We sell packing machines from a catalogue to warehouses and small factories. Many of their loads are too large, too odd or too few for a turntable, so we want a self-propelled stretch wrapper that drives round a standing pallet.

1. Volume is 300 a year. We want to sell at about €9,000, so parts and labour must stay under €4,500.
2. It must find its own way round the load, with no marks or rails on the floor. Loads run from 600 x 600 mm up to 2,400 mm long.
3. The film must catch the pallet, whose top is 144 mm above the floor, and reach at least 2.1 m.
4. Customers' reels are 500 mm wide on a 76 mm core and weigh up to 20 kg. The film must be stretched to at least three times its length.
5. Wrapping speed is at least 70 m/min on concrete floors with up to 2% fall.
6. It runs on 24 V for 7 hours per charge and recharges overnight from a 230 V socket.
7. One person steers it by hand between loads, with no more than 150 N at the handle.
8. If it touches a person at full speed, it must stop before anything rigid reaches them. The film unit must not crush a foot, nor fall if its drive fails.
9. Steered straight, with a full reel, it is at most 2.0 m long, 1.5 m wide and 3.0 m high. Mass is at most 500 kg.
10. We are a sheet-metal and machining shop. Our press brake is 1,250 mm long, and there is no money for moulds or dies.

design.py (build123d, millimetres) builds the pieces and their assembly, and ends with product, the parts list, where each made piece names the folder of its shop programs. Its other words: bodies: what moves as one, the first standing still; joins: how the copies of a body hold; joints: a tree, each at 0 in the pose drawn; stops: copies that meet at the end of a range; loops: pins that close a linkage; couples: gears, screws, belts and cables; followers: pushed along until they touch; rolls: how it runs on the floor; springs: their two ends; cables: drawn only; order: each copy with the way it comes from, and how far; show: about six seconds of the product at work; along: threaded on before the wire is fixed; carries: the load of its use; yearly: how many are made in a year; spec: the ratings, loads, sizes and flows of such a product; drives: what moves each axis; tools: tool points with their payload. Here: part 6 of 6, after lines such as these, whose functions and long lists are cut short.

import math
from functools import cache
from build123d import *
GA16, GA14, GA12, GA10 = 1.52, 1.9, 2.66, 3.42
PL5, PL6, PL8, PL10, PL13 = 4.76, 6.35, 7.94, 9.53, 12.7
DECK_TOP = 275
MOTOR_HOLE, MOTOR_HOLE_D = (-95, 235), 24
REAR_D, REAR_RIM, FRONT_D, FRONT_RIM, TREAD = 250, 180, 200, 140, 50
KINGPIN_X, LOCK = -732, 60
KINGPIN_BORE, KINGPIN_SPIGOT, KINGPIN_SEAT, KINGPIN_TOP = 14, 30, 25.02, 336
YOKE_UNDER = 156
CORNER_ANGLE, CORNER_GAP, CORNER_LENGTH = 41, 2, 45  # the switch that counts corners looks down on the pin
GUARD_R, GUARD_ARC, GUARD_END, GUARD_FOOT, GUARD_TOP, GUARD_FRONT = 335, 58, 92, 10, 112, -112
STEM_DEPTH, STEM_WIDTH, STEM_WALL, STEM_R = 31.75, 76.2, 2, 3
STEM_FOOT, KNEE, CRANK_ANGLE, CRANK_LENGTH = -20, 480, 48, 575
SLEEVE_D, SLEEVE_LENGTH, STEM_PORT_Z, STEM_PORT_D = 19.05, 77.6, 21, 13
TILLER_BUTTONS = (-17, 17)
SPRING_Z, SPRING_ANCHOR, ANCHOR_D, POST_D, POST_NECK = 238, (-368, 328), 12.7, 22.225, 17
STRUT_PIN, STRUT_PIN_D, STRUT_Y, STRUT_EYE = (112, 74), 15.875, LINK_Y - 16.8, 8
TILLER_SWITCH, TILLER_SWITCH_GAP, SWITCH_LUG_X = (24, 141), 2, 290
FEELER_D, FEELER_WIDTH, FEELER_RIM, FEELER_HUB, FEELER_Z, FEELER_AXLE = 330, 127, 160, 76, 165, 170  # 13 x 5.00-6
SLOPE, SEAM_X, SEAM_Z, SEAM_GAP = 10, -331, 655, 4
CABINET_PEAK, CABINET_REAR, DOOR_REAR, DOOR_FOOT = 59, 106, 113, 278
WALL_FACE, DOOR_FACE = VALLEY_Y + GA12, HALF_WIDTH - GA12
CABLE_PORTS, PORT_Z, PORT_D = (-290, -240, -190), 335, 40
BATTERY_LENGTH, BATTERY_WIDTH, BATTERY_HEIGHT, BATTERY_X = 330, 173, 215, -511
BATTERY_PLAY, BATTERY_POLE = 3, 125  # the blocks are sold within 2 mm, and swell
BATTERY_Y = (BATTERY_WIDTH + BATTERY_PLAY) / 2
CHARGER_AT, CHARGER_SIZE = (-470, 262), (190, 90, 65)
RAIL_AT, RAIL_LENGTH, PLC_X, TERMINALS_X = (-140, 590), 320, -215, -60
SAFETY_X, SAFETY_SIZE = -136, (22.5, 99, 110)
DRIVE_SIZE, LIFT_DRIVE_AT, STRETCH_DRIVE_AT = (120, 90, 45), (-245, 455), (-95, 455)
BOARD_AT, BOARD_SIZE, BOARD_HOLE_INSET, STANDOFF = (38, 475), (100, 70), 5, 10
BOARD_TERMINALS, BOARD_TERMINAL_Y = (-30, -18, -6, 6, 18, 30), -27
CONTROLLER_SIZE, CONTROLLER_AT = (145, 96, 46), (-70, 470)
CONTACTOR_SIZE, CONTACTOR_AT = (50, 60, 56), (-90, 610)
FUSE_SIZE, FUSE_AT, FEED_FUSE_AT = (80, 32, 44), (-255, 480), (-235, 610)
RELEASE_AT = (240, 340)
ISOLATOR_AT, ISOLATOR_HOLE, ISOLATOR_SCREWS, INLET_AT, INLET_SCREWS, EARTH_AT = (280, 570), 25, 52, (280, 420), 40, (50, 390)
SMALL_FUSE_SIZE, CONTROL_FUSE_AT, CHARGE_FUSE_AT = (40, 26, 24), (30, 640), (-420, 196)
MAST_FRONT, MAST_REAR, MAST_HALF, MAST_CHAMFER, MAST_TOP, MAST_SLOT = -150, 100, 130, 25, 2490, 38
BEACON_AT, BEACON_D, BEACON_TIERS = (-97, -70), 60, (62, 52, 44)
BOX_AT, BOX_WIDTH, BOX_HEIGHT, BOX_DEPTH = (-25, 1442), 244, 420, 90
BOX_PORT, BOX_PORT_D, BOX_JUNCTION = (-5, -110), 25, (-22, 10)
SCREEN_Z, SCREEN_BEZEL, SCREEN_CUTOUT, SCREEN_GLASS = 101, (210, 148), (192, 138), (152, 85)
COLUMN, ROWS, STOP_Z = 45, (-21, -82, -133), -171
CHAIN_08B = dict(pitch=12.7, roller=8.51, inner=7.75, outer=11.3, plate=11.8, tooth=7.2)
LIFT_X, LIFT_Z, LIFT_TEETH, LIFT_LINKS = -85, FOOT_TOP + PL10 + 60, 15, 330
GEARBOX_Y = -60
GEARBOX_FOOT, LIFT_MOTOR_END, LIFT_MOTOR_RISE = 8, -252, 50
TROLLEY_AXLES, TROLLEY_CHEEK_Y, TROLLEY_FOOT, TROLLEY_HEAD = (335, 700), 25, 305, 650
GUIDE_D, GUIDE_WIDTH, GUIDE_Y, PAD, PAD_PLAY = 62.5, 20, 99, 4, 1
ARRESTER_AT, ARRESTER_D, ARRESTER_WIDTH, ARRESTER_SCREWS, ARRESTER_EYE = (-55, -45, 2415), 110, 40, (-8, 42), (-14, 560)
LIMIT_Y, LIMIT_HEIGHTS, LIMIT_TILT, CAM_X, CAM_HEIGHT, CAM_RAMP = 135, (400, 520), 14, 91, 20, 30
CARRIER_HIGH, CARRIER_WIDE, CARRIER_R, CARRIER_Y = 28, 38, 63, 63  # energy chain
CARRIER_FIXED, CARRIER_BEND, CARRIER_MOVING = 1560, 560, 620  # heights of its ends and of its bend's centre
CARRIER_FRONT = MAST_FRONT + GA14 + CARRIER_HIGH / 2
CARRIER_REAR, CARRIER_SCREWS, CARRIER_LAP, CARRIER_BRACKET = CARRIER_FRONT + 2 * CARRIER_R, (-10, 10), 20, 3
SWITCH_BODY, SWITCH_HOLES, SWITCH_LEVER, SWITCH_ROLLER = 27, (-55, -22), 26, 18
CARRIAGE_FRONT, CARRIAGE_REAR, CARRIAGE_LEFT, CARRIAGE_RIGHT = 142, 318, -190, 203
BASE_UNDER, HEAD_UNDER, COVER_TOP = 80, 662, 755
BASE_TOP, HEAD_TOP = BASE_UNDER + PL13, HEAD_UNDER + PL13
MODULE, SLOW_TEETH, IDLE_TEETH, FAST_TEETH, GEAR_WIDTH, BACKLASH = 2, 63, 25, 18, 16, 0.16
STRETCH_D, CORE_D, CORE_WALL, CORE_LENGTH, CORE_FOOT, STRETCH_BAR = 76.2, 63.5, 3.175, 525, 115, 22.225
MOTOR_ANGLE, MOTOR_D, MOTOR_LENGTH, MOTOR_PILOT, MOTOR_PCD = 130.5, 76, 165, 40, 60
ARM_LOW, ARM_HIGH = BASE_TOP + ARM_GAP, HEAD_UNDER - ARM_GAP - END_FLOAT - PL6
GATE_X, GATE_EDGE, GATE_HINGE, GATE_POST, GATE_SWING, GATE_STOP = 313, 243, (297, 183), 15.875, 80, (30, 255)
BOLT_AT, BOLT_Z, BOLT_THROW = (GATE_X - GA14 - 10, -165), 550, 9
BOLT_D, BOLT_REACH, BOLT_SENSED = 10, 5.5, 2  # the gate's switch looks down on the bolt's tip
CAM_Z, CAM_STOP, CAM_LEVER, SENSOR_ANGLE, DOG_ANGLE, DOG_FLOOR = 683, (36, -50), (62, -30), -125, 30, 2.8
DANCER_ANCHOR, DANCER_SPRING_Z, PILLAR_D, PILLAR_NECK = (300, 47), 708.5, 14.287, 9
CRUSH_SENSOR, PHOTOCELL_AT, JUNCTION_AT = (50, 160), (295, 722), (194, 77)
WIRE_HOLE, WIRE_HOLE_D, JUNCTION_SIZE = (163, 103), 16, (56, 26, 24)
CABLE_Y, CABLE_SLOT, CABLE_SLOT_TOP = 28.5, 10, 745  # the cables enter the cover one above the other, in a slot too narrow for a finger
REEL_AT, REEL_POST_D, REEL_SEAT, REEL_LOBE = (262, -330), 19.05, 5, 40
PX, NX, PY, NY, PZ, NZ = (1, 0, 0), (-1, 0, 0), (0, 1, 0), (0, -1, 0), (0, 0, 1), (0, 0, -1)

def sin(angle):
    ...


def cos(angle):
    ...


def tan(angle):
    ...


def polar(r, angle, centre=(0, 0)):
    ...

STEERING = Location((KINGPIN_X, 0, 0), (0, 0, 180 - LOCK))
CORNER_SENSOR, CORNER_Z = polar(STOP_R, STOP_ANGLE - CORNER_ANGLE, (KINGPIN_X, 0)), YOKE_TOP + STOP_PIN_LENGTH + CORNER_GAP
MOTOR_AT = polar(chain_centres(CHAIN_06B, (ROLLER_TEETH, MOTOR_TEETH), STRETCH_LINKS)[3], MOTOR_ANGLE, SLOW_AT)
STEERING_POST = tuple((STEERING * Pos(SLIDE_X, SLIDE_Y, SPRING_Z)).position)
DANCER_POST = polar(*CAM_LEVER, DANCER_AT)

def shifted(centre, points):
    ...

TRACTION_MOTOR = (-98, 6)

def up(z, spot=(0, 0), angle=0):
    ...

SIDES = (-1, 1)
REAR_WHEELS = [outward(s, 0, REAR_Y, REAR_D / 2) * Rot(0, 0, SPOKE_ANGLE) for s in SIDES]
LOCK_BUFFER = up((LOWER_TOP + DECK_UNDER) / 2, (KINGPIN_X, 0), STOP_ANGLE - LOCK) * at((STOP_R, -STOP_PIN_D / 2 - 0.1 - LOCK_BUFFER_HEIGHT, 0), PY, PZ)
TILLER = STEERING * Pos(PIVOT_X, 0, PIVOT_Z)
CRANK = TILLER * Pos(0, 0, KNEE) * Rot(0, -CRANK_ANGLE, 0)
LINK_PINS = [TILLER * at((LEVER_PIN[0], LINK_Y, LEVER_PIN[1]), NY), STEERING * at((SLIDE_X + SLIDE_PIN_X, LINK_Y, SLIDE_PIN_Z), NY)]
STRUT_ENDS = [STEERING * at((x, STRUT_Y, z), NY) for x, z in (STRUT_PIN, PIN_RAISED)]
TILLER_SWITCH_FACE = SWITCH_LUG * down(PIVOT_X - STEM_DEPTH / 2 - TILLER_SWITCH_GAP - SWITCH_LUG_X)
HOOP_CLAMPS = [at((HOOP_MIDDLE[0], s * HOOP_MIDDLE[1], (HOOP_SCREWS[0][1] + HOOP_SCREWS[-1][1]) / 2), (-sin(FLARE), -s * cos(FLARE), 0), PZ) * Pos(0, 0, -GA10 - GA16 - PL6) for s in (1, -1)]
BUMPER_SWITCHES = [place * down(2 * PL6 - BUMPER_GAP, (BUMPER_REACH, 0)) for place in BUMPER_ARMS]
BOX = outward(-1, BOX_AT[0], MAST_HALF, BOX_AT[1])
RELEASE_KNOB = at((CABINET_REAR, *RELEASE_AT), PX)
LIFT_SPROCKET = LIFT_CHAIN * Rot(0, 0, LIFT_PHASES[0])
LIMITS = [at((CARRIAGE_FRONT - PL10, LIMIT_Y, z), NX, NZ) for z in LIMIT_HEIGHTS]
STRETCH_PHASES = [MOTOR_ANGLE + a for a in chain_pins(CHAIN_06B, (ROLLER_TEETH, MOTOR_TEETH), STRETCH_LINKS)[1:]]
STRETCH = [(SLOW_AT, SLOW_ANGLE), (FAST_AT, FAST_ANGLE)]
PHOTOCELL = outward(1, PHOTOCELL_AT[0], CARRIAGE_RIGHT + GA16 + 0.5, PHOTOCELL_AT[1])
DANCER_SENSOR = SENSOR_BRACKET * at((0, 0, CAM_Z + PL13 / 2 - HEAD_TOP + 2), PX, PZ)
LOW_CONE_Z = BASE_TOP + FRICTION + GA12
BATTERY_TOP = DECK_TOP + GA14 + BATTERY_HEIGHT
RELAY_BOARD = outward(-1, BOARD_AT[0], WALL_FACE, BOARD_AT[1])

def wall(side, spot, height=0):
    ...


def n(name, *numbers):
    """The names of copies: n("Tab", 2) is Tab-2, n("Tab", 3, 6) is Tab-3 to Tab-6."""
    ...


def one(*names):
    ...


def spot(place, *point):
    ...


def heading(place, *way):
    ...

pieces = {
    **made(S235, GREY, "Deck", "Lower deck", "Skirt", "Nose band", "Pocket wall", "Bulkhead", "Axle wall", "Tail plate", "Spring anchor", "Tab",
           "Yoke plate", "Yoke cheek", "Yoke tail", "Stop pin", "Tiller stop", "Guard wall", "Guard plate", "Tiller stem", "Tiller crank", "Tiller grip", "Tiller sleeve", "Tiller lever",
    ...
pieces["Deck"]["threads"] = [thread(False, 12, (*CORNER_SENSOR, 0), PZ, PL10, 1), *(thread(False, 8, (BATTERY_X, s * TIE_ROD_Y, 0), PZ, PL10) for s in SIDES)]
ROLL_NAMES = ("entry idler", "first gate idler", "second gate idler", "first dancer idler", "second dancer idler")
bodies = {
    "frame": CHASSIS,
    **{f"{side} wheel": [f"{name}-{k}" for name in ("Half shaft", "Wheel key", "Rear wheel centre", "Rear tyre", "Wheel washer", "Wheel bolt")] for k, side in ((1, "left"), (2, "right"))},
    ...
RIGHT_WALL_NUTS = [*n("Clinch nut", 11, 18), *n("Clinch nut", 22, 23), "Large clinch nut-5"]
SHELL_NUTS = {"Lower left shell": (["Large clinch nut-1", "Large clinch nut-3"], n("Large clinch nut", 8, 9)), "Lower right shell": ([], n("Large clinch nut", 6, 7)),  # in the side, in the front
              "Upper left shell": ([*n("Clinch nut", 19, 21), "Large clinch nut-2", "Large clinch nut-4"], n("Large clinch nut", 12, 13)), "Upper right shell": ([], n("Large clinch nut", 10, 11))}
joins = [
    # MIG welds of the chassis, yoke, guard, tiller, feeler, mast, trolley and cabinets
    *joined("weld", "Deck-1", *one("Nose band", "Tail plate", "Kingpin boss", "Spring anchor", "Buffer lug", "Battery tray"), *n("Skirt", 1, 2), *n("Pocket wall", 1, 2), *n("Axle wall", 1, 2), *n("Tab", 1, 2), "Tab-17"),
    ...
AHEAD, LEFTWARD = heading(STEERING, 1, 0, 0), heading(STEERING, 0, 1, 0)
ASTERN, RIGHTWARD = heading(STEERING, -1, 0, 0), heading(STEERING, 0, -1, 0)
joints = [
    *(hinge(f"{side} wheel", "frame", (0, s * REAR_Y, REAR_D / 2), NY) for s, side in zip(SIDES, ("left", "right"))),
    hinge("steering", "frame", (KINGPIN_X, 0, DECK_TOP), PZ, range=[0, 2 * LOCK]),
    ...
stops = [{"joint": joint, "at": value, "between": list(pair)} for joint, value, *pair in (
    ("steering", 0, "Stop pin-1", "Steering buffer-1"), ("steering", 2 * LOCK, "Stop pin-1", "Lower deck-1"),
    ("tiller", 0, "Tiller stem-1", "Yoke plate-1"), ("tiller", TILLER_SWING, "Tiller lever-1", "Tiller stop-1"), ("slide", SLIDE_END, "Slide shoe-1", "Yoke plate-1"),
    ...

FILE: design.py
couples = [
    {"follows": "lift shaft", "drive": "lift", "ratio": 360 / (LIFT_TEETH * CHAIN_08B["pitch"]), "between": ["Lift sprocket-1", "Attachment link-1"], "belt": "Lift chain-1"},
    {"follows": "lift idler", "drive": "lift shaft", "between": ["Idler sprocket-1", "Lift sprocket-1"], "belt": "Lift chain-1"},
    {"follows": "stretch motor", "drive": "slow roller", "between": ["Motor sprocket-1", "Roller sprocket-1"], "belt": "Stretch chain-1"},
    {"follows": "idle gear", "drive": "slow roller", "ratio": -SLOW_TEETH / IDLE_TEETH, "between": ["Idle gear-1", "Slow gear-1"]},
    {"follows": "fast roller", "drive": "idle gear", "ratio": -IDLE_TEETH / FAST_TEETH, "between": ["Fast gear-1", "Idle gear-1"]},
]


def run(body, d, *corners):
    """Points of a cable that is laid on one body through these corners, with bends of 3.3 diameters."""
    corners, points = [Vector(c) for c in corners], []
    ways = [(b - a).normalized() for a, b in zip(corners, corners[1:])]
    points.append((corners[0], ways[0]))
    for corner, before, after in zip(corners[1:], ways, ways[1:]):
        setback = 3.3 * d * tan(before.get_angle(after) / 2)
        points += [(corner - before * setback, before), (corner + after * setback, after)]
    points.append((corners[-1], ways[-1]))
    return [[body, [round(v, 2) for v in p], [round(v, 4) for v in way]] for k, (p, way) in enumerate(points) if not k or (p - points[k - 1][0]).length > 1]


def cable(d, colour, *legs):
    """Each leg is a body and the corners on it; between two legs the cable hangs free."""
    return {"d": d, "finish": f"{colour} rubber", "through": [point for body, *corners in legs for point in run(body, d, *corners)]}


def port(side, k, dx, dz, *reaches):
    """Corners on a line through the k-th grommet of a cabinet wall, at these distances from the middle plane."""
    return [(CABLE_PORTS[k] + dx, side * y, PORT_Z + dz) for y in reaches]


def terminal(k, row=-1, out=255):
    """From the door's side into the k-th way of the terminal row."""
    x, z = TERMINALS_X - 56 + 8 * k, RAIL_AT[1] + 22 * row
    return [(x, -out, z), (x, -WALL_FACE - 32, z)]


def on(place, *points):
    return [spot(place, *p) for p in points]


def panel_wire(k, x, y, depth):
    """From the k-th way of the junction block in the control box to the back of a device."""
    start, level = (BOX_JUNCTION[0] - 21 + 6 * k, BOX_JUNCTION[1] - JUNCTION_SIZE[1] / 2), GA16 + 8 + k
    return cable(3, "grey", ("frame", *on(BOX, (*start, level), (start[0], start[1] - 12, level), (x, y, level), (x, y, BOX_DEPTH - depth))))


POLE_Z, POLE_FRONT, POLE_REAR = BATTERY_TOP + 12, BATTERY_X - BATTERY_POLE, BATTERY_X + BATTERY_POLE
CHARGER_END = CHARGER_AT[0] + CHARGER_SIZE[0] / 2
GAP_X = SEAM_X - 8
CONTROLLER_FOOT, DRIVE_FOOT = CONTROLLER_AT[1] - CONTROLLER_SIZE[1] / 2, LIFT_DRIVE_AT[1] - DRIVE_SIZE[1] / 2
CONTACTOR_FOOT, FUSE_FOOT = CONTACTOR_AT[1] - CONTACTOR_SIZE[1] / 2, FUSE_AT[1] - FUSE_SIZE[1] / 2
ISOLATOR_BACK, INLET_BACK = CABINET_REAR - GA14 - 44, CABINET_REAR - 20
JUNCTION_FRONT, JUNCTION_TOP = JUNCTION_AT[0] - JUNCTION_SIZE[0] / 2, HEAD_TOP + JUNCTION_SIZE[2]
JUNCTION_RIGHT = JUNCTION_AT[1] + JUNCTION_SIZE[1] / 2
LIFT_MOTOR_Z, FEED_FUSE_FACE = LIFT_Z + LIFT_MOTOR_RISE, WALL_FACE + FUSE_SIZE[2]
CARRIER_LOOP = [polar(CARRIER_R, a, (CARRIER_FRONT + CARRIER_R, CARRIER_BEND)) for a in range(195, 360, 15)]
BOX_ENTRY = shifted(BOX_AT, [BOX_PORT])[0]
BUMPER_Z, CHARGE_FUSE_Z = GUARD_TOP - 17, DECK_TOP + SMALL_FUSE_SIZE[2]
BUMPER_TAILS = [on(place, (0, 0, 70), (0, 0, 45)) for place in BUMPER_SWITCHES]
CONTROL_FUSE_FACE = WALL_FACE + SMALL_FUSE_SIZE[2]

# Rails
#   24 V battery, 2 x 12 V 110 Ah in series: fuse 100 A, isolator, then
#     24 V power (contactor, 100 A): traction controller 75 A peak; through a 60 A fuse, 10 mm2 leads and the fused terminal row, lift and stretch drives 25 A each
#     24 V control (from the isolator, through a 5 A fuse): PLC, safety relay, relay board, touch screen, sensors, beacon
#   230 V mains, 10 A, earthed: charger only, with an earth wire to the cabinet; it feeds the battery's poles with 15 A through a 20 A fuse,
#     and while it is plugged in, its contact inhibits the traction controller
# Drivers and inputs
#   traction motor and its spring brake: traction controller, by the motor cable through the deck; the knob on the right cabinet frees the brake by hand
#   lift motor: first motor drive, by its own cable; its spring brake and encoder: that drive's brake output and the PLC's counter, by a second cable
#   stretch motor: second motor drive, by the first cable in the energy chain; the carriage's switches and sensors: by the second
#   emergency stop (panel cable), gate and crush switches (carriage cable) and bumper switches (steering cable): each has a contact in both channels of the
#     safety relay. That feeds the main contactor and the drives' enables; when it drops, all drives lose power and both brakes fall in. It comes back only
#     on the reset button, and only if the contactor's mirror contact has closed
#   release: while the selector is held against its spring, the relay board bridges bumper and crush plate (not stop or gate) in both channels and opens the
#     enables for forward and down, so that after a reset the robot can only creep back and the carriage only rise
#   PLC inputs: buttons and selector (panel cable), tiller buttons (tiller cable), tiller switch and corner sensor (their own cables), lift limits,
#     dancer sensor and photocell (carriage cable), lift encoder, safety relay and relay board; PLC outputs: set points of the three drives, lamp, beacon
#   PLC limits: it wraps only with the tiller upright, at 70 m/min at most; 35 m/min with the tiller down; 50 m/min with the carriage over 1 m up, where the robot would tip
#     from 62 at full lock; the carriage's last 200 mm down at 1.4 m/min, so that it stops within 3 mm
# The battery leads, the left cabinet's feed and the earth wire have one core; every other cable has all the cores of its load, plus and minus, and is drawn to one terminal
cables = [
    # battery and charger
    cable(8, "black", ("frame", (POLE_FRONT, -BATTERY_Y, POLE_Z), (POLE_FRONT, -BATTERY_Y, 540), (POLE_FRONT, BATTERY_Y, 540), (POLE_FRONT, BATTERY_Y, POLE_Z))),
    cable(8, "red", ("frame", (POLE_REAR, BATTERY_Y, POLE_Z), (POLE_REAR, BATTERY_Y, 540), (CABLE_PORTS[0] + 7, BATTERY_Y, 540), *port(1, 0, 7, -3, BATTERY_Y, 205),
                     (CABLE_PORTS[0] + 7, 200, FUSE_FOOT))),
    cable(8, "black", ("frame", (POLE_REAR, -BATTERY_Y, POLE_Z), (POLE_REAR, -BATTERY_Y, 555), (CABLE_PORTS[1], -BATTERY_Y, 555), (CABLE_PORTS[1], 110, 555), *port(1, 1, 0, 0, 110, 235),
                       (-130, 235, PORT_Z), (-130, 185, CONTROLLER_FOOT - 25), (-130, 185, CONTROLLER_FOOT))),
    cable(8, "red", ("frame", (-230, 195, FUSE_FOOT + FUSE_SIZE[1]), (-230, 195, 550), (-170, ISOLATOR_AT[0], ISOLATOR_AT[1] - 10), (ISOLATOR_BACK, ISOLATOR_AT[0], ISOLATOR_AT[1] - 10))),
    cable(8, "red", ("frame", (ISOLATOR_BACK, ISOLATOR_AT[0], ISOLATOR_AT[1] + 10), (10, ISOLATOR_AT[0], ISOLATOR_AT[1] + 10), (-20, 205, CONTACTOR_AT[1]),
                     (CONTACTOR_AT[0] + CONTACTOR_SIZE[0] / 2, 205, CONTACTOR_AT[1]))),
    cable(8, "red", ("frame", (-78, 195, CONTACTOR_FOOT), (-78, 190, CONTROLLER_FOOT + CONTROLLER_SIZE[1]))),
    cable(7, "black", ("frame", (INLET_BACK, *INLET_AT), (-200, *INLET_AT), *port(1, 0, -7, 3, INLET_AT[0], 110), (GAP_X, 110, 312), (GAP_X, CHARGER_AT[1], 312), (CHARGER_END, CHARGER_AT[1], 312))),
    cable(3, "green", ("frame", (INLET_BACK, INLET_AT[0], INLET_AT[1] - 6), (10, INLET_AT[0], INLET_AT[1] - 6), *on(wall(1, EARTH_AT, 0.6), (40, 0, 2.5), (17, 0, 2.5)))),
    cable(4, "red", ("frame", (CHARGER_END, 235, 300), (-358, 235, 300), (-358, 210, 345), (CHARGE_FUSE_AT[0] + 10, CHARGE_FUSE_AT[1], 345), (CHARGE_FUSE_AT[0] + 10, CHARGE_FUSE_AT[1], CHARGE_FUSE_Z))),
    cable(4, "red", ("frame", (CHARGE_FUSE_AT[0] - 10, CHARGE_FUSE_AT[1], CHARGE_FUSE_Z), (CHARGE_FUSE_AT[0] - 10, CHARGE_FUSE_AT[1], POLE_Z - 5), (POLE_REAR, 150, POLE_Z - 5), (POLE_REAR, BATTERY_Y + 10, POLE_Z - 5))),
    cable(4, "black", ("frame", (CHARGER_END, 245, 300), (-352, 245, 300), (-352, 245, POLE_Z - 5), (-362, -40, POLE_Z - 5), (POLE_REAR, -60, POLE_Z - 5), (POLE_REAR, 10 - BATTERY_Y, POLE_Z - 5))),
    cable(4, "grey", ("frame", (CHARGER_END, 225, 318), (-348, 225, 318), (-348, 225, 380), (GAP_X, 130, 380), (CABLE_PORTS[1] - 10, 130, 380), *port(1, 1, -10, 6, 130, 215),
                      (-115, 215, 375), (-115, 190, 400), (-115, 190, CONTROLLER_FOOT))),
    # traction motor, its brake and the brake's Bowden cable
    cable(12, "black", ("frame", (MOTOR_HOLE[0] - 3, 185, CONTROLLER_FOOT), (MOTOR_HOLE[0] - 3, 185, 395), *((MOTOR_HOLE[0] - 3, *yz) for yz in ((MOTOR_HOLE[1], 325), (MOTOR_HOLE[1], 184), (176, 184))))),
    cable(5, "black", ("frame", spot(RELEASE_KNOB, 0, 0, -40), (MOTOR_HOLE[0] + 7, MOTOR_HOLE[1], RELEASE_AT[1]), *((MOTOR_HOLE[0] + 7, *yz) for yz in ((MOTOR_HOLE[1], 240), (258, 205))),
                       *((TRACTION_MOTOR[0], y, REAR_D / 2 + TRACTION_MOTOR[1] - 70) for y in (258, 222)))),
    # from the right cabinet to the left: minus from the controller's battery terminal, plus through the feed fuse, control supply, set point and contactor
    cable(7, "black", ("frame", (CONTROLLER_AT[0], WALL_FACE + CONTROLLER_SIZE[2] - 8, 490), (CONTROLLER_AT[0], 305, 490), *port(1, 2, 10, -2, 305), *port(-1, 2, 10, -2, 255), (-116, -255, 430), *terminal(0))),
    cable(7, "red", ("frame", (CONTACTOR_AT[0] - CONTACTOR_SIZE[0] / 2, 205, CONTACTOR_AT[1]), (FEED_FUSE_AT[0] + FUSE_SIZE[0] / 2, 205, FEED_FUSE_AT[1]))),
    cable(7, "red", ("frame", (FEED_FUSE_AT[0] - 20, FEED_FUSE_FACE, FEED_FUSE_AT[1]), (FEED_FUSE_AT[0] - 20, 320, FEED_FUSE_AT[1]), *port(1, 2, 3, -10, 320), *port(-1, 2, 3, -10, 290),
                     (-68, -290, 400), *terminal(6, out=290))),
    cable(5, "red", ("frame", (ISOLATOR_BACK + 6, ISOLATOR_AT[0], ISOLATOR_AT[1] + 15), (ISOLATOR_BACK + 6, ISOLATOR_AT[0], CONTROL_FUSE_AT[1]), (CONTROL_FUSE_AT[0] + 10, 230, CONTROL_FUSE_AT[1]),
                     (CONTROL_FUSE_AT[0] + 10, CONTROL_FUSE_FACE, CONTROL_FUSE_AT[1]))),
    cable(5, "red", ("frame", (CONTROL_FUSE_AT[0] - 10, CONTROL_FUSE_FACE, CONTROL_FUSE_AT[1]), (CONTROL_FUSE_AT[0] - 10, ISOLATOR_AT[0] + 10, CONTROL_FUSE_AT[1]), (-197, ISOLATOR_AT[0] + 10, ISOLATOR_AT[1]), *port(1, 2, -7, -5, ISOLATOR_AT[0] + 10), *port(-1, 2, -7, -5, 275),
                     (-108, -275, 430), *terminal(1, out=275))),
    cable(6, "grey", ("frame", (-40, 185, CONTROLLER_FOOT), (-40, 185, 395), (-40, 260, 370), *port(1, 2, -4, 8, 260), *port(-1, 2, -4, 8, 235), (-100, -235, 430), *terminal(2, out=235))),
    cable(4, "grey", ("frame", (-100, 190, CONTACTOR_FOOT + CONTACTOR_SIZE[1]), (-100, 190, 660), (-186, 190, 640), *port(1, 2, 4, 8, 190), *port(-1, 2, 4, 8, 228), (-92, -228, 430), *terminal(3, out=228))),
    # inside the left cabinet
    cable(8, "grey", ("frame", *terminal(0, 1, 310)[::-1], (PLC_X + 40, -310, RAIL_AT[1] + 39), (PLC_X + 40, -WALL_FACE - 57.4, RAIL_AT[1] + 39))),
    cable(6, "grey", ("frame", *terminal(2, 1, 280)[::-1], (SAFETY_X, -280, RAIL_AT[1] + 72), (SAFETY_X, -225, RAIL_AT[1] + 72), (SAFETY_X, -225, RAIL_AT[1] + SAFETY_SIZE[1] / 2))),
    *(cable(4, "grey", ("frame", (PLC_X + dx, -WALL_FACE - 57.4, RAIL_AT[1] - 39), (PLC_X + dx, -245, RAIL_AT[1] - 39), (x, -245, 520), (x, -190, 520), (x, -190, DRIVE_FOOT + DRIVE_SIZE[1])))
      for dx, x in ((10, LIFT_DRIVE_AT[0]), (50, STRETCH_DRIVE_AT[0] - 45))),
    *(cable(7, "black", ("frame", (x, -185, DRIVE_FOOT), (x, -185, 380), (x, -out, 380), (TERMINALS_X - 56 + 8 * k, -out, 480), *terminal(k, out=out)))
      for x, k, out in ((LIFT_DRIVE_AT[0] + 30, 4, 300), (STRETCH_DRIVE_AT[0] + 15, 5, 245))),
    *(cable(3.5, "grey", ("frame", *on(RELAY_BOARD, (x, BOARD_TERMINAL_Y, STANDOFF + 6), (x, -55, STANDOFF + 6), (x, -55, 50 + 4 * k), (x, 135, 50 + 4 * k)), *terminal(9 + k, 1, WALL_FACE + 60 + 4 * k)))
      for k, x in enumerate(BOARD_TERMINALS)),
    # lift motor, control box and beacon
    cable(8, "black", ("frame", (CABLE_PORTS[0] + 8, -185, DRIVE_FOOT), *port(-1, 0, 8, 3, 205, 135), (CABLE_PORTS[0] + 8, -135, LIFT_Z + 100), (CABLE_PORTS[0] + 8, GEARBOX_Y - 16, LIFT_Z + 100))),
    cable(6, "grey", ("frame", *terminal(14, out=305)[::-1], (-4, -305, 360), *port(-1, 0, 8, -7, 305, 135), (LIFT_X + LIFT_MOTOR_END + 18, -135, LIFT_MOTOR_Z),
                      (LIFT_X + LIFT_MOTOR_END + 18, GEARBOX_Y - 41, LIFT_MOTOR_Z))),
    cable(9, "grey", ("frame", *terminal(7, out=265)[::-1], (-60, -265, 400), *port(-1, 1, 8, 2, 265, 115), (BOX_ENTRY[0] - 20, -115, PORT_Z), (BOX_ENTRY[0] - 20, -115, 480), (BOX_ENTRY[0], -80, 600),
                      (BOX_ENTRY[0], -80, BOX_ENTRY[1]), (BOX_ENTRY[0], -168, BOX_ENTRY[1]), (BOX_ENTRY[0], -150, BOX_AT[1] + BOX_JUNCTION[1] - JUNCTION_SIZE[1] / 2))),
    *(panel_wire(k, *device) for k, device in enumerate(((-COLUMN, ROWS[0] - 14, 32), (-COLUMN, ROWS[1], GA16 + 44), (-COLUMN, ROWS[2], GA16 + 44), (-12, STOP_Z, GA16 + 44),
                                                         (COLUMN, ROWS[2], GA16 + 44), (COLUMN, ROWS[1], GA16 + 44), (COLUMN, ROWS[0] - 12, GA16 + 44)))),
    cable(5, "grey", ("frame", *on(BOX, (BOX_JUNCTION[0], BOX_JUNCTION[1] + JUNCTION_SIZE[1] / 2, 16), (BOX_JUNCTION[0], SCREEN_Z, 16), (BOX_JUNCTION[0], SCREEN_Z, BOX_DEPTH - 32)))),
    cable(5, "grey", ("frame", *terminal(8, out=280)[::-1], (-52, -280, 390), *port(-1, 1, 0, 11, 280, 118), (BEACON_AT[0], -118, 350), (BEACON_AT[0], -118, 470), (*BEACON_AT, 560), (*BEACON_AT, MAST_TOP - 14))),
    # carriage cables: up the mast's right side, through the energy chain to the trolley, and through the slot
    *(cable(8, colour, ("frame", *start, *port(-1, 1, dx, dz, out), (CABLE_PORTS[1] + dx, side, PORT_Z + dz), (x, side, PORT_Z + dz), (x, side, CARRIER_FIXED + rise), (CARRIER_FRONT, y, CARRIER_FIXED + rise),
                        (CARRIER_FRONT, y, CARRIER_BEND), *((u, y, v) for u, v in CARRIER_LOOP), (CARRIER_REAR, y, CARRIER_BEND + 10)),
            ("carriage", (CARRIER_REAR, y, CARRIER_MOVING + CARRIER_LAP), (CARRIER_REAR, y, level), (CARRIER_REAR + 32, CABLE_Y, level), (160, CABLE_Y, level), (end, JUNCTION_AT[1], level), (end, JUNCTION_AT[1], JUNCTION_TOP)))
      for colour, start, dx, dz, out, side, x, rise, y, level, end in (
          ("black", [(STRETCH_DRIVE_AT[0] + 35, -185, DRIVE_FOOT), (STRETCH_DRIVE_AT[0] + 35, -185, 375), (STRETCH_DRIVE_AT[0] + 35, -250, 365)], -1, -9, 250, 100, -75, 70, CARRIER_Y - 7, 728, 180),
          ("grey", [*terminal(9, out=300)[::-1], (-44, -300, 380)], -9, 0, 300, 112, -60, 85, CARRIER_Y + 7, 737, 208))),
    cable(4, "grey", ("frame", (ARRESTER_EYE[0], -TROLLEY_CHEEK_Y - PL10 / 2, ARRESTER_AT[2] - 36), (ARRESTER_EYE[0], -TROLLEY_CHEEK_Y - PL10 / 2, ARRESTER_AT[2] - 60)),
          ("carriage", (ARRESTER_EYE[0], -TROLLEY_CHEEK_Y - PL10 / 2, ARRESTER_EYE[1] + 35), (ARRESTER_EYE[0], -TROLLEY_CHEEK_Y - PL10 / 2, ARRESTER_EYE[1] + 14))) | {"finish": "steel"},  # the arrester's wire
    # on the carriage
    cable(7, "black", ("carriage", (205, 87, JUNCTION_TOP), (205, 87, 748), (WIRE_HOLE[0] - 2.5, WIRE_HOLE[1], 748), (WIRE_HOLE[0] - 2.5, WIRE_HOLE[1], 465), (*MOTOR_AT, 465), (*MOTOR_AT, HEAD_UNDER - MOTOR_LENGTH))),
    cable(4, "grey", ("carriage", (198, JUNCTION_RIGHT, 694), (198, WIRE_HOLE[1] + 2, 694), (WIRE_HOLE[0] + 4, WIRE_HOLE[1], 697), (WIRE_HOLE[0] + 4, WIRE_HOLE[1], 260), (205, CRUSH_SENSOR[0], 200), (205, *CRUSH_SENSOR),
                      (CARRIAGE_FRONT + 45, *CRUSH_SENSOR))),
    cable(4, "grey", ("carriage", (195, JUNCTION_AT[1] - 9, JUNCTION_TOP), (195, JUNCTION_AT[1] - 9, 720), (195, 20, 746), (215, -110, 746), (*BOLT_AT, 746), (*BOLT_AT, HEAD_UNDER + BOLT_REACH + BOLT_SENSED + 45))),
    cable(4, "grey", ("carriage", (218, 85, JUNCTION_TOP), (218, 85, 742), (260, 118, 742), (PHOTOCELL_AT[0], 130, PHOTOCELL_AT[1]), spot(PHOTOCELL, 0, 0, -42))),
    cable(4, "grey", ("carriage", (JUNCTION_FRONT, 85, 692), (151, 85, 692), *on(DANCER_SENSOR, (0, 0, 44), (0, 0, 26)))),
    cable(4, "grey", ("carriage", *on(LIMITS[0], *((x, y, SWITCH_BODY / 2) for x, y in ((-65, 0), (-86, 0), (-86, 40), (-286, 40), (-286, LIMIT_Y - CABLE_Y)))), (152, CABLE_Y, 686), (151, 68, 686), (JUNCTION_FRONT, 68, 686))),
    cable(4, "grey", ("carriage", *on(LIMITS[1], *((x, y, SWITCH_BODY / 2) for x, y in ((-65, 0), (-173, 0), (-173, LIMIT_Y - CABLE_Y)))), (152, CABLE_Y, 693), (151, 74, 693), (JUNCTION_FRONT, 74, 693))),
    # through the hollow kingpin to the tiller and the bumper
    *(cable(d, "grey", ("frame", *terminal(k, out=out)[::-1], (TERMINALS_X - 56 + 8 * k, -out, 370), *port(-1, 0, -7, dz, out, 115), (GAP_X, -115, PORT_Z + dz), (GAP_X, -215, PORT_Z + dz),
                        (-640, -215, PORT_Z + dz), *end), *more)
      for d, k, out, dz, end, more in (
          (4, 10, 312, -7, [(CORNER_SENSOR[0], -200, PORT_Z - 7), (*CORNER_SENSOR, PORT_Z - 7), (*CORNER_SENSOR, CORNER_Z + CORNER_LENGTH)], []),
          (5, 11, 320, 0, [(KINGPIN_X, -160, 375), (KINGPIN_X, 3, 375), (KINGPIN_X, 3, KINGPIN_TOP - 10)],
           [("steering", *on(STEERING, (3, 0, YOKE_UNDER + 10), (3, 0, 137), (200, 0, 137))),
            ("tiller", *on(TILLER, (-STEM_DEPTH / 2 - 3, 0, STEM_PORT_Z), (5, 0, STEM_PORT_Z), (0, 0, KNEE)), *on(CRANK, (0, TILLER_BUTTONS[0], CRANK_LENGTH - 60), (0, TILLER_BUTTONS[0], CRANK_LENGTH + PL6 - 20)))]),
          (3.5, 13, 336, 12, [(KINGPIN_X + 4.7, -160, 384), (KINGPIN_X + 4.7, -1, 384), (KINGPIN_X + 4.7, -1, KINGPIN_TOP - 10)],
           [("steering", *on(STEERING, (-1, 4.7, YOKE_UNDER + 10), (-1, 4.7, TILLER_SWITCH[1]), (60, *TILLER_SWITCH)), spot(TILLER_SWITCH_FACE, 0, 0, 45))]),
          (4, 12, 328, 7, [(KINGPIN_X, -160, 366), (KINGPIN_X, -3, 366), (KINGPIN_X, -3, KINGPIN_TOP - 10)],
           [("steering", *on(STEERING, (-3, 0, YOKE_UNDER + 10), (-3, 0, 137), (-65, 0, 137), (-100, 0, BUMPER_Z - 4), (-190, 0, BUMPER_Z - 4), (-180, 235, BUMPER_Z + 4),
                             (-60, 235, BUMPER_Z + 4), *BUMPER_TAILS[1]))]))),
    cable(4, "grey", ("steering", *on(STEERING, *BUMPER_TAILS[0][::-1], *((x, s * 230, BUMPER_Z - 6) for s in SIDES for x in (-60, -197)[::-s]), *BUMPER_TAILS[1]))),
    cable(2.5, "grey", ("tiller", *on(CRANK, *((3, y, CRANK_LENGTH + z) for y, s in zip(TILLER_BUTTONS, SIDES) for z in (PL6 - 20, -32)[::-s])))),
]

def put(copies, way=None, travel=80, **more):
    return {"put": [copies] if isinstance(copies, str) else list(copies), **({"from": list(way), "travel": travel} if way else {}), **more}


def group(name, *steps):
    return {"group": name, "steps": list(steps)}


def pair(name, first=1, count=1, ways=(NY, PY), travel=80):
    """The left copies from the left, then the right ones from the right."""
    return [put(n(name, first + k * count, first + (k + 1) * count - 1), way, travel) for k, way in enumerate(ways)]


def idler_group(k):
    rings = [[f"Idler {ring} ring-{2 * k - 1 + end}" for ring in ("inner", "outer")] for end in (0, 1)]
    spacers = n("Entry spacer", 1, 2) if k == 1 else n("Arm spacer", 2 * k - 3, 2 * k - 2)
    return group(ROLL_NAMES[k - 1], put(f"Idler tube-{k}"), put(rings[0], NZ), put(f"Idler shaft-{k}", PZ, 600), put(rings[1], PZ), put(spacers[0], NZ), put(spacers[1], PZ))


def stretch_group(k, name):
    return group(f"{name} roller", put(f"Roller core-{k}"), put(f"Roller disc-{2 * k - 1}", NZ), put(f"Roller disc-{2 * k}", PZ), put(f"Roller journal-{k}", NZ), put(f"{name.title()} shaft-1", PZ),
                 put(f"Roller sleeve-{k}", PZ, 680), put([f"Roller {ring} ring-{k + 2}" for ring in ("inner", "outer")], PZ, 110))


def cabinet_group(k, side, way, back, nuts, *fittings):
    return group(f"{side} cabinet", put(f"{side.title()} cabinet wall-1"), put(nuts, back), put(f"{side.title()} cabinet shell-1", way, 250), put(n("Tab", 2 * k + 1, 2 * k + 2), back), put(f"Tab-{6 + k}", way),
                 put(n("Hinge pin", 2 * k - 1, 2 * k), PX), put(n("Wall grommet", 3 * k - 2, 3 * k), back), *fittings)


def door_group(k, side, way, back):
    return group(f"{side} door", put(f"Cabinet door-{k}"), put(n("Hinge socket", 2 * k - 1, 2 * k), back), put([f"Latch {part}-{k}" for part in ("body", "handle", "lock")], way),
                 put(n("Latch screw", 2 * k - 1, 2 * k), back), put(f"Latch tongue-{k}", back))


HOOP_WAYS = [heading(STEERING * place, 0, 0, 1) for place in HOOP_CLAMPS]
CRANK_WAY, SENSOR_WAY = heading(CRANK, 0, 0, 1), heading(DANCER_SENSOR, 0, 0, 1)

order = [
    # chassis and rear axle
    put("Deck-1"), put(one("Kingpin boss", "Buffer lug"), NZ), put([*one("Nose band", "Spring anchor"), *n("Pocket wall", 1, 2)], NZ), put("Lower deck-1", NZ), put("Bulkhead-1", NZ),
    put(n("Axle wall", 1, 2), NZ, 250), put("Tail plate-1", PX), *pair("Skirt"), put(["Battery tray-1", *n("Tab", 1, 2), "Tab-17"], PZ),
    put("Taper cup-1", NZ), put("Taper cup-2", PZ), put("Cable bush-1", PZ), put("Steering buffer-1", path=[heading(LOCK_BUFFER, 0, 0, 190), [0, -330, 0]]),
    put(["Transaxle-1", *n("Half shaft", 1, 2)], NZ, 220), put(n("Axle shim", 1, 2), NZ, 160), *pair("Axle screw", count=4, travel=110),
    *(put(f"Wheel key-{k}", heading(place, 1, 0, 0), 15) for k, place in enumerate(REAR_WHEELS, 1)),
    *(put([f"Rear wheel centre-{k}", f"Rear tyre-{k}"], way) for k, way in ((1, NY), (2, PY))), *pair("Wheel washer"), *pair("Wheel bolt"),
    # steering unit
    *(group(f"{side} clamp", put(f"Hoop clamp-{k}"), put(f"Bumper arm-{k}", way), put(f"Bumper switch-{k}", way), put(f"Sensor nut-{k + 5}", way))
      for k, side, way in zip((1, 2), ("right", "left"), (heading(STEERING * place, 0, 0, -1) for place in HOOP_CLAMPS))),
    group("guard", put("Guard plate-1"), put("Guard wall-1", NZ), put("Bumper hoop-1", NZ, 120), put("@right clamp", NZ, 120), put("@left clamp", NZ, 120), *pair("Hoop screw", count=4, ways=HOOP_WAYS)),
    group("yoke", put("Front axle-1"), *pair("Yoke cheek", ways=(LEFTWARD, RIGHTWARD), travel=130), put("Yoke tail-1", ASTERN), put("Yoke plate-1", PZ), put(one("Kingpin", "Stop pin"), PZ),
          put("Strut pin-1", RIGHTWARD), put("Switch lug-1", NZ), put("Tiller stop-1", NZ), put("Tiller switch-1", ASTERN), put("Sensor nut-8", ASTERN),
          put("Slide shoe-1", PZ), put("Slide block-1", RIGHTWARD), put("Shoe screw-1", PZ), put("Spring post-1", PZ), put("Post screw-1", PZ, 130),
          put("Slide link-1", RIGHTWARD), put("Link screw-1", RIGHTWARD), put("Taper cone-1", PZ, 150),
          *(put([f"Front wheel centre-{k}", f"Front tyre-{k}"], way) for k, way in ((1, LEFTWARD), (2, RIGHTWARD))), *pair("Wheel circlip", ways=(LEFTWARD, RIGHTWARD)),
          put("@guard", NZ, 150), put(n("Guard screw", 1, 2), NZ, 120)),
    put("@yoke", NZ, 350), put("Taper cone-2", PZ), put("Lock nut-1", PZ), put("Dust cap-1", PZ),
    put("Steering spring-1", turn={"at": [*SPRING_ANCHOR, SPRING_Z], "axis": list(PZ), "angle": 45}, path=[[-170, 0, 0], [0, 480, 0]]),
    put("Corner sensor-1", PZ, 100), put("Sensor nut-1", PZ),
    group("feeler wheel", put("Feeler axle-1"), put(one("Feeler rim", "Feeler tyre"), NZ, 120), put("Wheel circlip-3", NZ)),
    group("feeler", put("Feeler arm-1"), put(n("Feeler bush", 1, 3), PZ), put("Feeler clamp-1", RIGHTWARD), put("@feeler wheel", NZ, 300), put("Star knob-1", RIGHTWARD)),
    put("@feeler", PZ, 400), put(n("Feeler screw", 1, 3), PZ, 200),
    # mast, lift and trolley
    group("trolley", put("Trolley axle-1"), put("Chain anchor-1", PY, 140), *pair("Trolley cheek", travel=130), put("Trolley axle-2", PY, 250), put("Trolley face-1", PX), put("Cable lug-1", PY),
          put("Carrier bracket-1", NX), put(n("Carrier screw", 3, 4), NX), *pair("Attachment link", count=2), put(n("Anchor screw", 1, 4), NY), put(n("Anchor nut", 1, 4), PY),
          *(put([f"{name}-{k}" for k in ks for name in names], way) for ks, way in (((1, 3), NY), ((2, 4), PY))
            for names in (["Guide roller"], ["Guide inner ring", "Guide outer ring"], ["Bore circlip"], ["Guide pad"])),
          put(["Bearing circlip-2", "Bearing circlip-4"], NY), put(["Bearing circlip-3", "Bearing circlip-5"], PY)),
    group("lift drive", put(one("Lift gearmotor", "Lift shaft")), put("Lift key-1", heading(LIFT_SPROCKET, 1, 0, 0)), put("Lift sprocket-1", PY), put("Set screw M6x10-1", heading(LIFT_SPROCKET, 0, 1, 0)),
          put("Motor plate-1", NZ), put(n("Gearbox screw", 1, 4), NZ), put(n("Nut M8", 3, 6), PZ, 12)),
    group("mast head", put("Mast cap-1"), put([*n("Tab", 9, 12), "Tab-19"], NZ), put(n("Buffer", 3, 4), NZ),
          put("Idler hanger-1", NZ), put(n("Tension bolt", 1, 2), NZ, 110), put(n("Nut M8", 7, 8), PZ), put(n("Nut M8", 9, 10), PZ),
          put("Idler stud-1", NY), put("Stud screw-1", PY), put(one("Idler sprocket", "Idler sprocket ring"), NY), put("Bearing circlip-1", NY),
          put("Load arrester-1", NZ, 160), put(n("Arrester screw", 1, 2), PZ), put(one("Beacon base", "Beacon lens", "Beacon top"), PZ)),
    *(group(shell.lower(), put(f"{shell}-1"), *([put(side, PY)] if side else []), put(front, PX)) for shell, (side, front) in SHELL_NUTS.items()),
    group("mast", put("Mast foot-1"), put([*one("Left rail", "Right rail"), "Tab-18"], PZ), put("@lower left shell", NY, 150), put("@lower right shell", PY, 150), put("@upper left shell", NY, 150),
          put("@upper right shell", PY, 150), put(n("Limit cam", 1, 2), PY), *pair("Rail screw", count=4), put(n("Buffer", 1, 2), PZ, 2250),
          put("@lift drive", NX, 250), put(n("Motor plate screw", 1, 3), PZ, 40), put("Energy chain-1", PZ, 2050), put(n("Carrier screw", 1, 2), NX), put("@trolley", PZ, 2250),
          put("@mast head", PZ, 250), *pair("Cover screw", 5, 2), put(n("Mast cap screw", 1, 4), PZ), put("Lift chain-1", in_place="threaded"), put(n("Hatch cover", 1, 2), NX), put(n("Hatch screw", 1, 8), NX),
          put("Slot guard-1", path=[[30, 0, 0], [0, 0, 2250]]), put(n("Slot guard screw", 1, 2), PX, 20),
          put("Window pane-1", NY), put("Window frame-1", NY), put(n("Window screw", 1, 2), NY)),
    put("@mast", PZ), put(n("Mast screw", 1, 6), PZ), *(put([f"Limit switch-{k}", f"Switch lever-{k}"], PY) for k in (1, 2)), put(n("Limit switch screw", 1, 4), NX, 40),
    # film carriage
    *(idler_group(k) for k in range(1, 6)), stretch_group(1, "slow"), stretch_group(2, "fast"),
    group("gate", put("Gate panel-1"), put("Lower gate arm-1", NZ), put("Gate stile-1", NX), put("Upper gate arm-1", PZ), put("Gate bush-1", NZ), put("Gate bush-2", PZ),
          put("@first gate idler", NX, 120), put("@second gate idler", NX, 120), put(["Arm screw-1", "Arm screw-3"], NZ), put(["Arm screw-2", "Arm screw-4"], PZ),
          put(one("Bolt body", "Gate bolt"), NX, 120), put(n("Bolt screw", 1, 2), PX)),
    group("dancer head", put("Dancer arm-2"), put("Upper dancer pivot-1", PZ)),
    group("dancer", put("Dancer arm-1"), put("Lower dancer pivot-1", NZ), put("@first dancer idler", PZ), put("@second dancer idler", PZ), put(["Arm screw-5", "Arm screw-7"], NZ),
          put("@dancer head", PZ), put(["Arm screw-6", "Arm screw-8"], PZ)),
    group("head", put("Head plate-1"), put("Small bush-4", NZ), put(one("Dancer stop", "Gear stud", "Spring pillar", "Head bush"), PZ), put(["Plate screw-5", "Gear stud screw-1"], NZ),
          put(one("Stretch gearmotor", "Stretch motor shaft"), NZ), put(n("Motor screw", 1, 4), PZ)),
    group("back", put("Back plate-1"), put(n("Hinge pin", 5, 6), NZ), put("Safety switch-2", PX), put("Sensor nut-4", PX), put("Finger stop-1", NX)),
    group("crush plate", put("Crush plate-1"), put(n("Hinge socket", 5, 6), PZ)),
    group("idle gear", put("Idle gear-1"), put(one("Gear inner ring", "Gear outer ring"), NZ)),
    group("lower cone", put("Lower cone-1"), put("Reel washer-1", NZ), put(n("Disc screw", 1, 2), NZ)),
    group("cover", put("Carriage cover-1"), put("Photocell-1", PY), put("Photocell nut-1", NY)),
    group("carriage", put("Base plate-1"), put([*n("Roller inner ring", 1, 2), *n("Roller outer ring", 1, 2)], PZ), put(["Small bush-3", "Gate stop-1"], PZ),
          put(one("Corner post", "Hinge post"), PZ), put("@entry idler", PZ), put([*n("Plate screw", 1, 2), "Entry screw-1"], NZ), put("@slow roller", PZ), put("@fast roller", PZ), put("@dancer", PZ),
          put("@gate", PZ, 680, turn={"at": [*GATE_HINGE, ARM_LOW], "axis": list(PZ), "angle": GATE_SWING - 10}), put("@head", PZ, 260), put([*n("Plate screw", 3, 4), "Entry screw-2"], PZ), put("@back", NX), put([*n("Edge screw", 1, 6), *n("Carriage dowel", 1, 2)], NX),
          put("Junction block-1", PZ), put(n("Unit screw", 21, 22), PZ), put("Sprocket key-1", heading(up(0, *STRETCH[0]), 1, 0, 0), 20), put("Sprocket key-2", heading(up(0, MOTOR_AT, STRETCH_PHASES[1]), 1, 0, 0), 20),
          put(one("Roller sprocket", "Motor sprocket"), PZ), put("Set screw M6x10-2", heading(up(0, *STRETCH[0]), 0, 1, 0), 20), put("Set screw M6x6-1", heading(up(0, MOTOR_AT, STRETCH_PHASES[1]), 0, 1, 0), 20),
          put("Stretch chain-1", in_place="threaded"), *(put(key, heading(up(0, *roll), 1, 0, 0), 20) for key, roll in zip(one("Slow gear key", "Gear key"), STRETCH)),
          put(one("Slow gear", "Fast gear"), PZ), put("@idle gear", PZ), put(["Bearing circlip-6", "Gear circlip-1", "Small circlip-3"], PZ),
          put("Dancer cam-1", PZ), put("Dog screw-1", (cos(DOG_ANGLE), sin(DOG_ANGLE), 0)), put("Nut M5-1", PZ), put("Short spring pin-1", PZ), put("Dancer spring-1", PX),
          put("Sensor bracket-1", PZ), put(n("Unit screw", 19, 20), PZ), put(["Sensor nut-2", "Sensor nut-5"], PZ), put("Dancer sensor-1", SENSOR_WAY),
          put("Safety switch-1", PZ), put("Sensor nut-3", PZ), put("@cover", PZ, 120), put(n("Cover screw", 17, 18), PX),
          put("Friction washer-1", PZ), put("Reel post-1", PZ), put("Reel bolt-1", NZ), put("@crush plate", path=[[0, 20, 0], [0, 0, -130]]), put("Crush screw-1", NX),
          *(put(copy, PZ, 420) for copy in ("@lower cone", *one("Thrust washer", "Brake spring", "Brake collar"))), put("Set screw M6x6-2", PX),
          *(put(copy, PZ) for copy in one("Upper cone", "Cone washer", "Cone screw"))),
    put("@carriage", PX), put(n("Carriage screw", 1, 4), NX, 40),
    # cabinets, control box and batteries
    cabinet_group(1, "left", NY, PY, [*n("Clinch nut", 5, 10), *n("Small clinch nut", 1, 4)],
                  put(["DIN rail-1", *n("Motor drive", 1, 2), *n("Standoff", 1, 4)], NY, 220), put([*n("Unit screw", 5, 8), *n("Unit screw", 17, 18)], NY, 220),
                  put(one("PLC", "Safety relay", "Terminal row", "Relay board"), NY, 220), put(n("Screw M3", 1, 4), NY, 220)),
    cabinet_group(2, "right", PY, NY, RIGHT_WALL_NUTS,
                  put(one("Traction controller", "Main contactor", "Main fuse", "Feed fuse", "Control fuse", "Earth washer"), PY, 220), put("Earth lug-1", PY, 220),
                  put([*n("Unit screw", 9, 16), *n("Feed fuse screw", 1, 2), "Earth screw-1"], PY, 220), put("Brake release knob-1", PX), put("Sensor nut-9", NX, 50),
                  put([*n("Small clinch nut", 5, 6), "Isolator-1"], NX, 40), put("Mains inlet-1", PX), put([*n("Inlet screw", 1, 2), *n("Isolator screw", 1, 2)], PX)),
    put("@left cabinet", PZ, 750), put("@right cabinet", PZ, 750), put(n("Cabinet screw", 1, 6), PZ, 30),
    door_group(1, "left", NY, PY), door_group(2, "right", PY, NY),
    put("@left door", path=[[0, 0, 22], [0, -100, 0]]), put("@right door", path=[[0, 0, 22], [0, 100, 0]]),
    group("control box", put("Control box-1"), put(n("Tab", 13, 16), NY)),
    group("panel", put("Control face-1"), put(one("Touch screen", "Screen glass"), NY), put(n("Screw M3", 5, 8), PY), put("Battery gauge-1", NY), put("Gauge nut-1", PY),
          put([*one("Lamp barrel", "Lamp lens", "Selector barrel", "Selector knob", "Emergency stop barrel", "Emergency stop head", "Reset button", "Stop button", "Start button"), *n("Button barrel", 1, 3)], NY),
          put(n("Contact block", 1, 6), PY)),
    put("@control box", NY), put([*n("Cover screw", 9, 12), "Box grommet-1", "Junction block-2"], NY, 120), put(n("Junction screw", 1, 2), NY, 120),
    put("@panel", NY), put(n("Cover screw", 13, 16), NY),
    put([*n("Cabinet key", 1, 2), "Key tag-1"], NY), put("Key ring-1", in_place="opened"),
    put("Valley cover-1", NX, 480), put(n("Cover screw", 1, 4), PZ),
    put("Battery-1", PZ, 400), put(["Battery-2", *n("Tie rod", 1, 2), *one("Charger", "Charge fuse")], PZ, 400), put(n("Unit screw", 1, 4), PZ), put("Battery clamp-1", PZ), put(n("Nut M8", 1, 2), PZ),
    # hood and tiller
    group("hood", put("Hood wall-1"), put("Hood top-1", PZ), put(n("Scoop cheek", 1, 2), PZ), *pair("Clinch nut", count=2, ways=(PY, NY)), *pair("Flush pull"), *pair("Pull screw", count=2)),
    put("@hood", PZ, 450), put("Hood screw-1", NX, 40),
    group("tiller", put("Tiller stem-1"), put("Tiller sleeve-1", LEFTWARD, 100), put("Tiller lever-1", AHEAD), put("Lever boss-1", RIGHTWARD), put("Tiller crank-1", CRANK_WAY),
          *pair("Tiller grip", ways=(RIGHTWARD, LEFTWARD)), put("Switch plate-1", CRANK_WAY), *pair("Small bush", ways=(RIGHTWARD, LEFTWARD)), put(n("Tiller button", 1, 2), CRANK_WAY),
          put("Tiller grommet-1", ASTERN)),
    put("@tiller", AHEAD, 120), put("Tiller pin-1", LEFTWARD, 130), put("Small circlip-1", RIGHTWARD, 8),
    put(one("Gas spring tube", "Gas spring rod"), RIGHTWARD, 40), put("Small circlip-2", RIGHTWARD, 8), put("Link spacer-1", PZ), put("Strut screw-1", RIGHTWARD),
]


def wrapping(roll, lift, dancer):
    """The joints after the robot has run so far along the pallet."""
    turn = lambda d: round(360 * roll / (math.pi * d))
    return {"roll": roll, "lift": lift, "dancer": dancer, "left front wheel": turn(FRONT_D), "right front wheel": turn(FRONT_D), "feeler wheel": turn(FEELER_D),
            "slow roller": turn(STRETCH_D * SLOW_TEETH / FAST_TEETH), "film spindle": turn(250 * SLOW_TEETH / FAST_TEETH),
            **{f"guide roller {k}": round(360 * lift / (math.pi * GUIDE_D)) for k in range(1, 5)}}


product = {
    "name": "Self-propelled pallet stretch wrapper",
    "yearly": 300,
    "pieces": pieces, "bodies": bodies, "joins": joins, "joints": joints, "stops": stops, "couples": couples,
    "loops": [{"between": ["link", "slide"], "at": spot(LINK_PINS[1], 0, 0, 5), "axis": LEFTWARD},
              {"between": ["strut rod", "tiller"], "at": spot(STRUT_ENDS[1], 0, 0, STRUT_EYE / 2), "axis": LEFTWARD}],
    "followers": [{"joint": "lower limit", "between": ["Switch lever-1", "Limit cam-1"], "toward": -1}, {"joint": "upper limit", "between": ["Switch lever-2", "Limit cam-2"], "toward": -1}],
    "springs": [{"copy": "Steering spring-1", "from": ["slide", list(STEERING_POST)], "to": ["frame", [*SPRING_ANCHOR, SPRING_Z]]},
                {"copy": "Dancer spring-1", "from": ["dancer", [*DANCER_POST, DANCER_SPRING_Z]], "to": ["carriage", [*DANCER_ANCHOR, DANCER_SPRING_Z]]}],
    "rolls": {"along": [-1, 0, 0], "wheels": [["left wheel", "Rear tyre-1"], ["right wheel", "Rear tyre-2"]]},
    # One motor drives both rear wheels through the differential
    "drives": [{"joint": "left wheel", "by": ["Transaxle-1", "Half shaft-1"], "rated": 18, "peak": 45, "speed": 612, "brake": True, "with": "right wheel"},
               {"joint": "right wheel", "by": ["Transaxle-1", "Half shaft-2"], "rated": 18, "peak": 45, "speed": 612, "brake": True, "with": "left wheel"},
               {"joint": "lift", "by": ["Lift gearmotor-1", "Lift shaft-1"], "rated": 2100, "peak": 3200, "speed": 83, "brake": True},
               {"joint": "slow roller", "by": ["Stretch gearmotor-1", "Stretch motor shaft-1"], "rated": 22, "peak": 44, "speed": 576, "brake": False}],
    "tools": [{"on": "Lower cone-1", "at": [*REEL_AT, LOW_CONE_Z + 270], "payload_kg": 20}],
    "carries": [{"on": ["Lower cone-1"], "newtons": 200}],
    "cables": cables, "order": order,
    "show": [{"move": {"steering": LOCK}, "seconds": 1},
             {"move": wrapping(800, 1700, 20), "seconds": 2.5}, {"move": wrapping(1400, 0, 0), "seconds": 2},
             {"move": {"tiller": 60}, "seconds": 1}],
    "spec": {"grams": 478000, "volts": 24, "run_hours": 7},
}
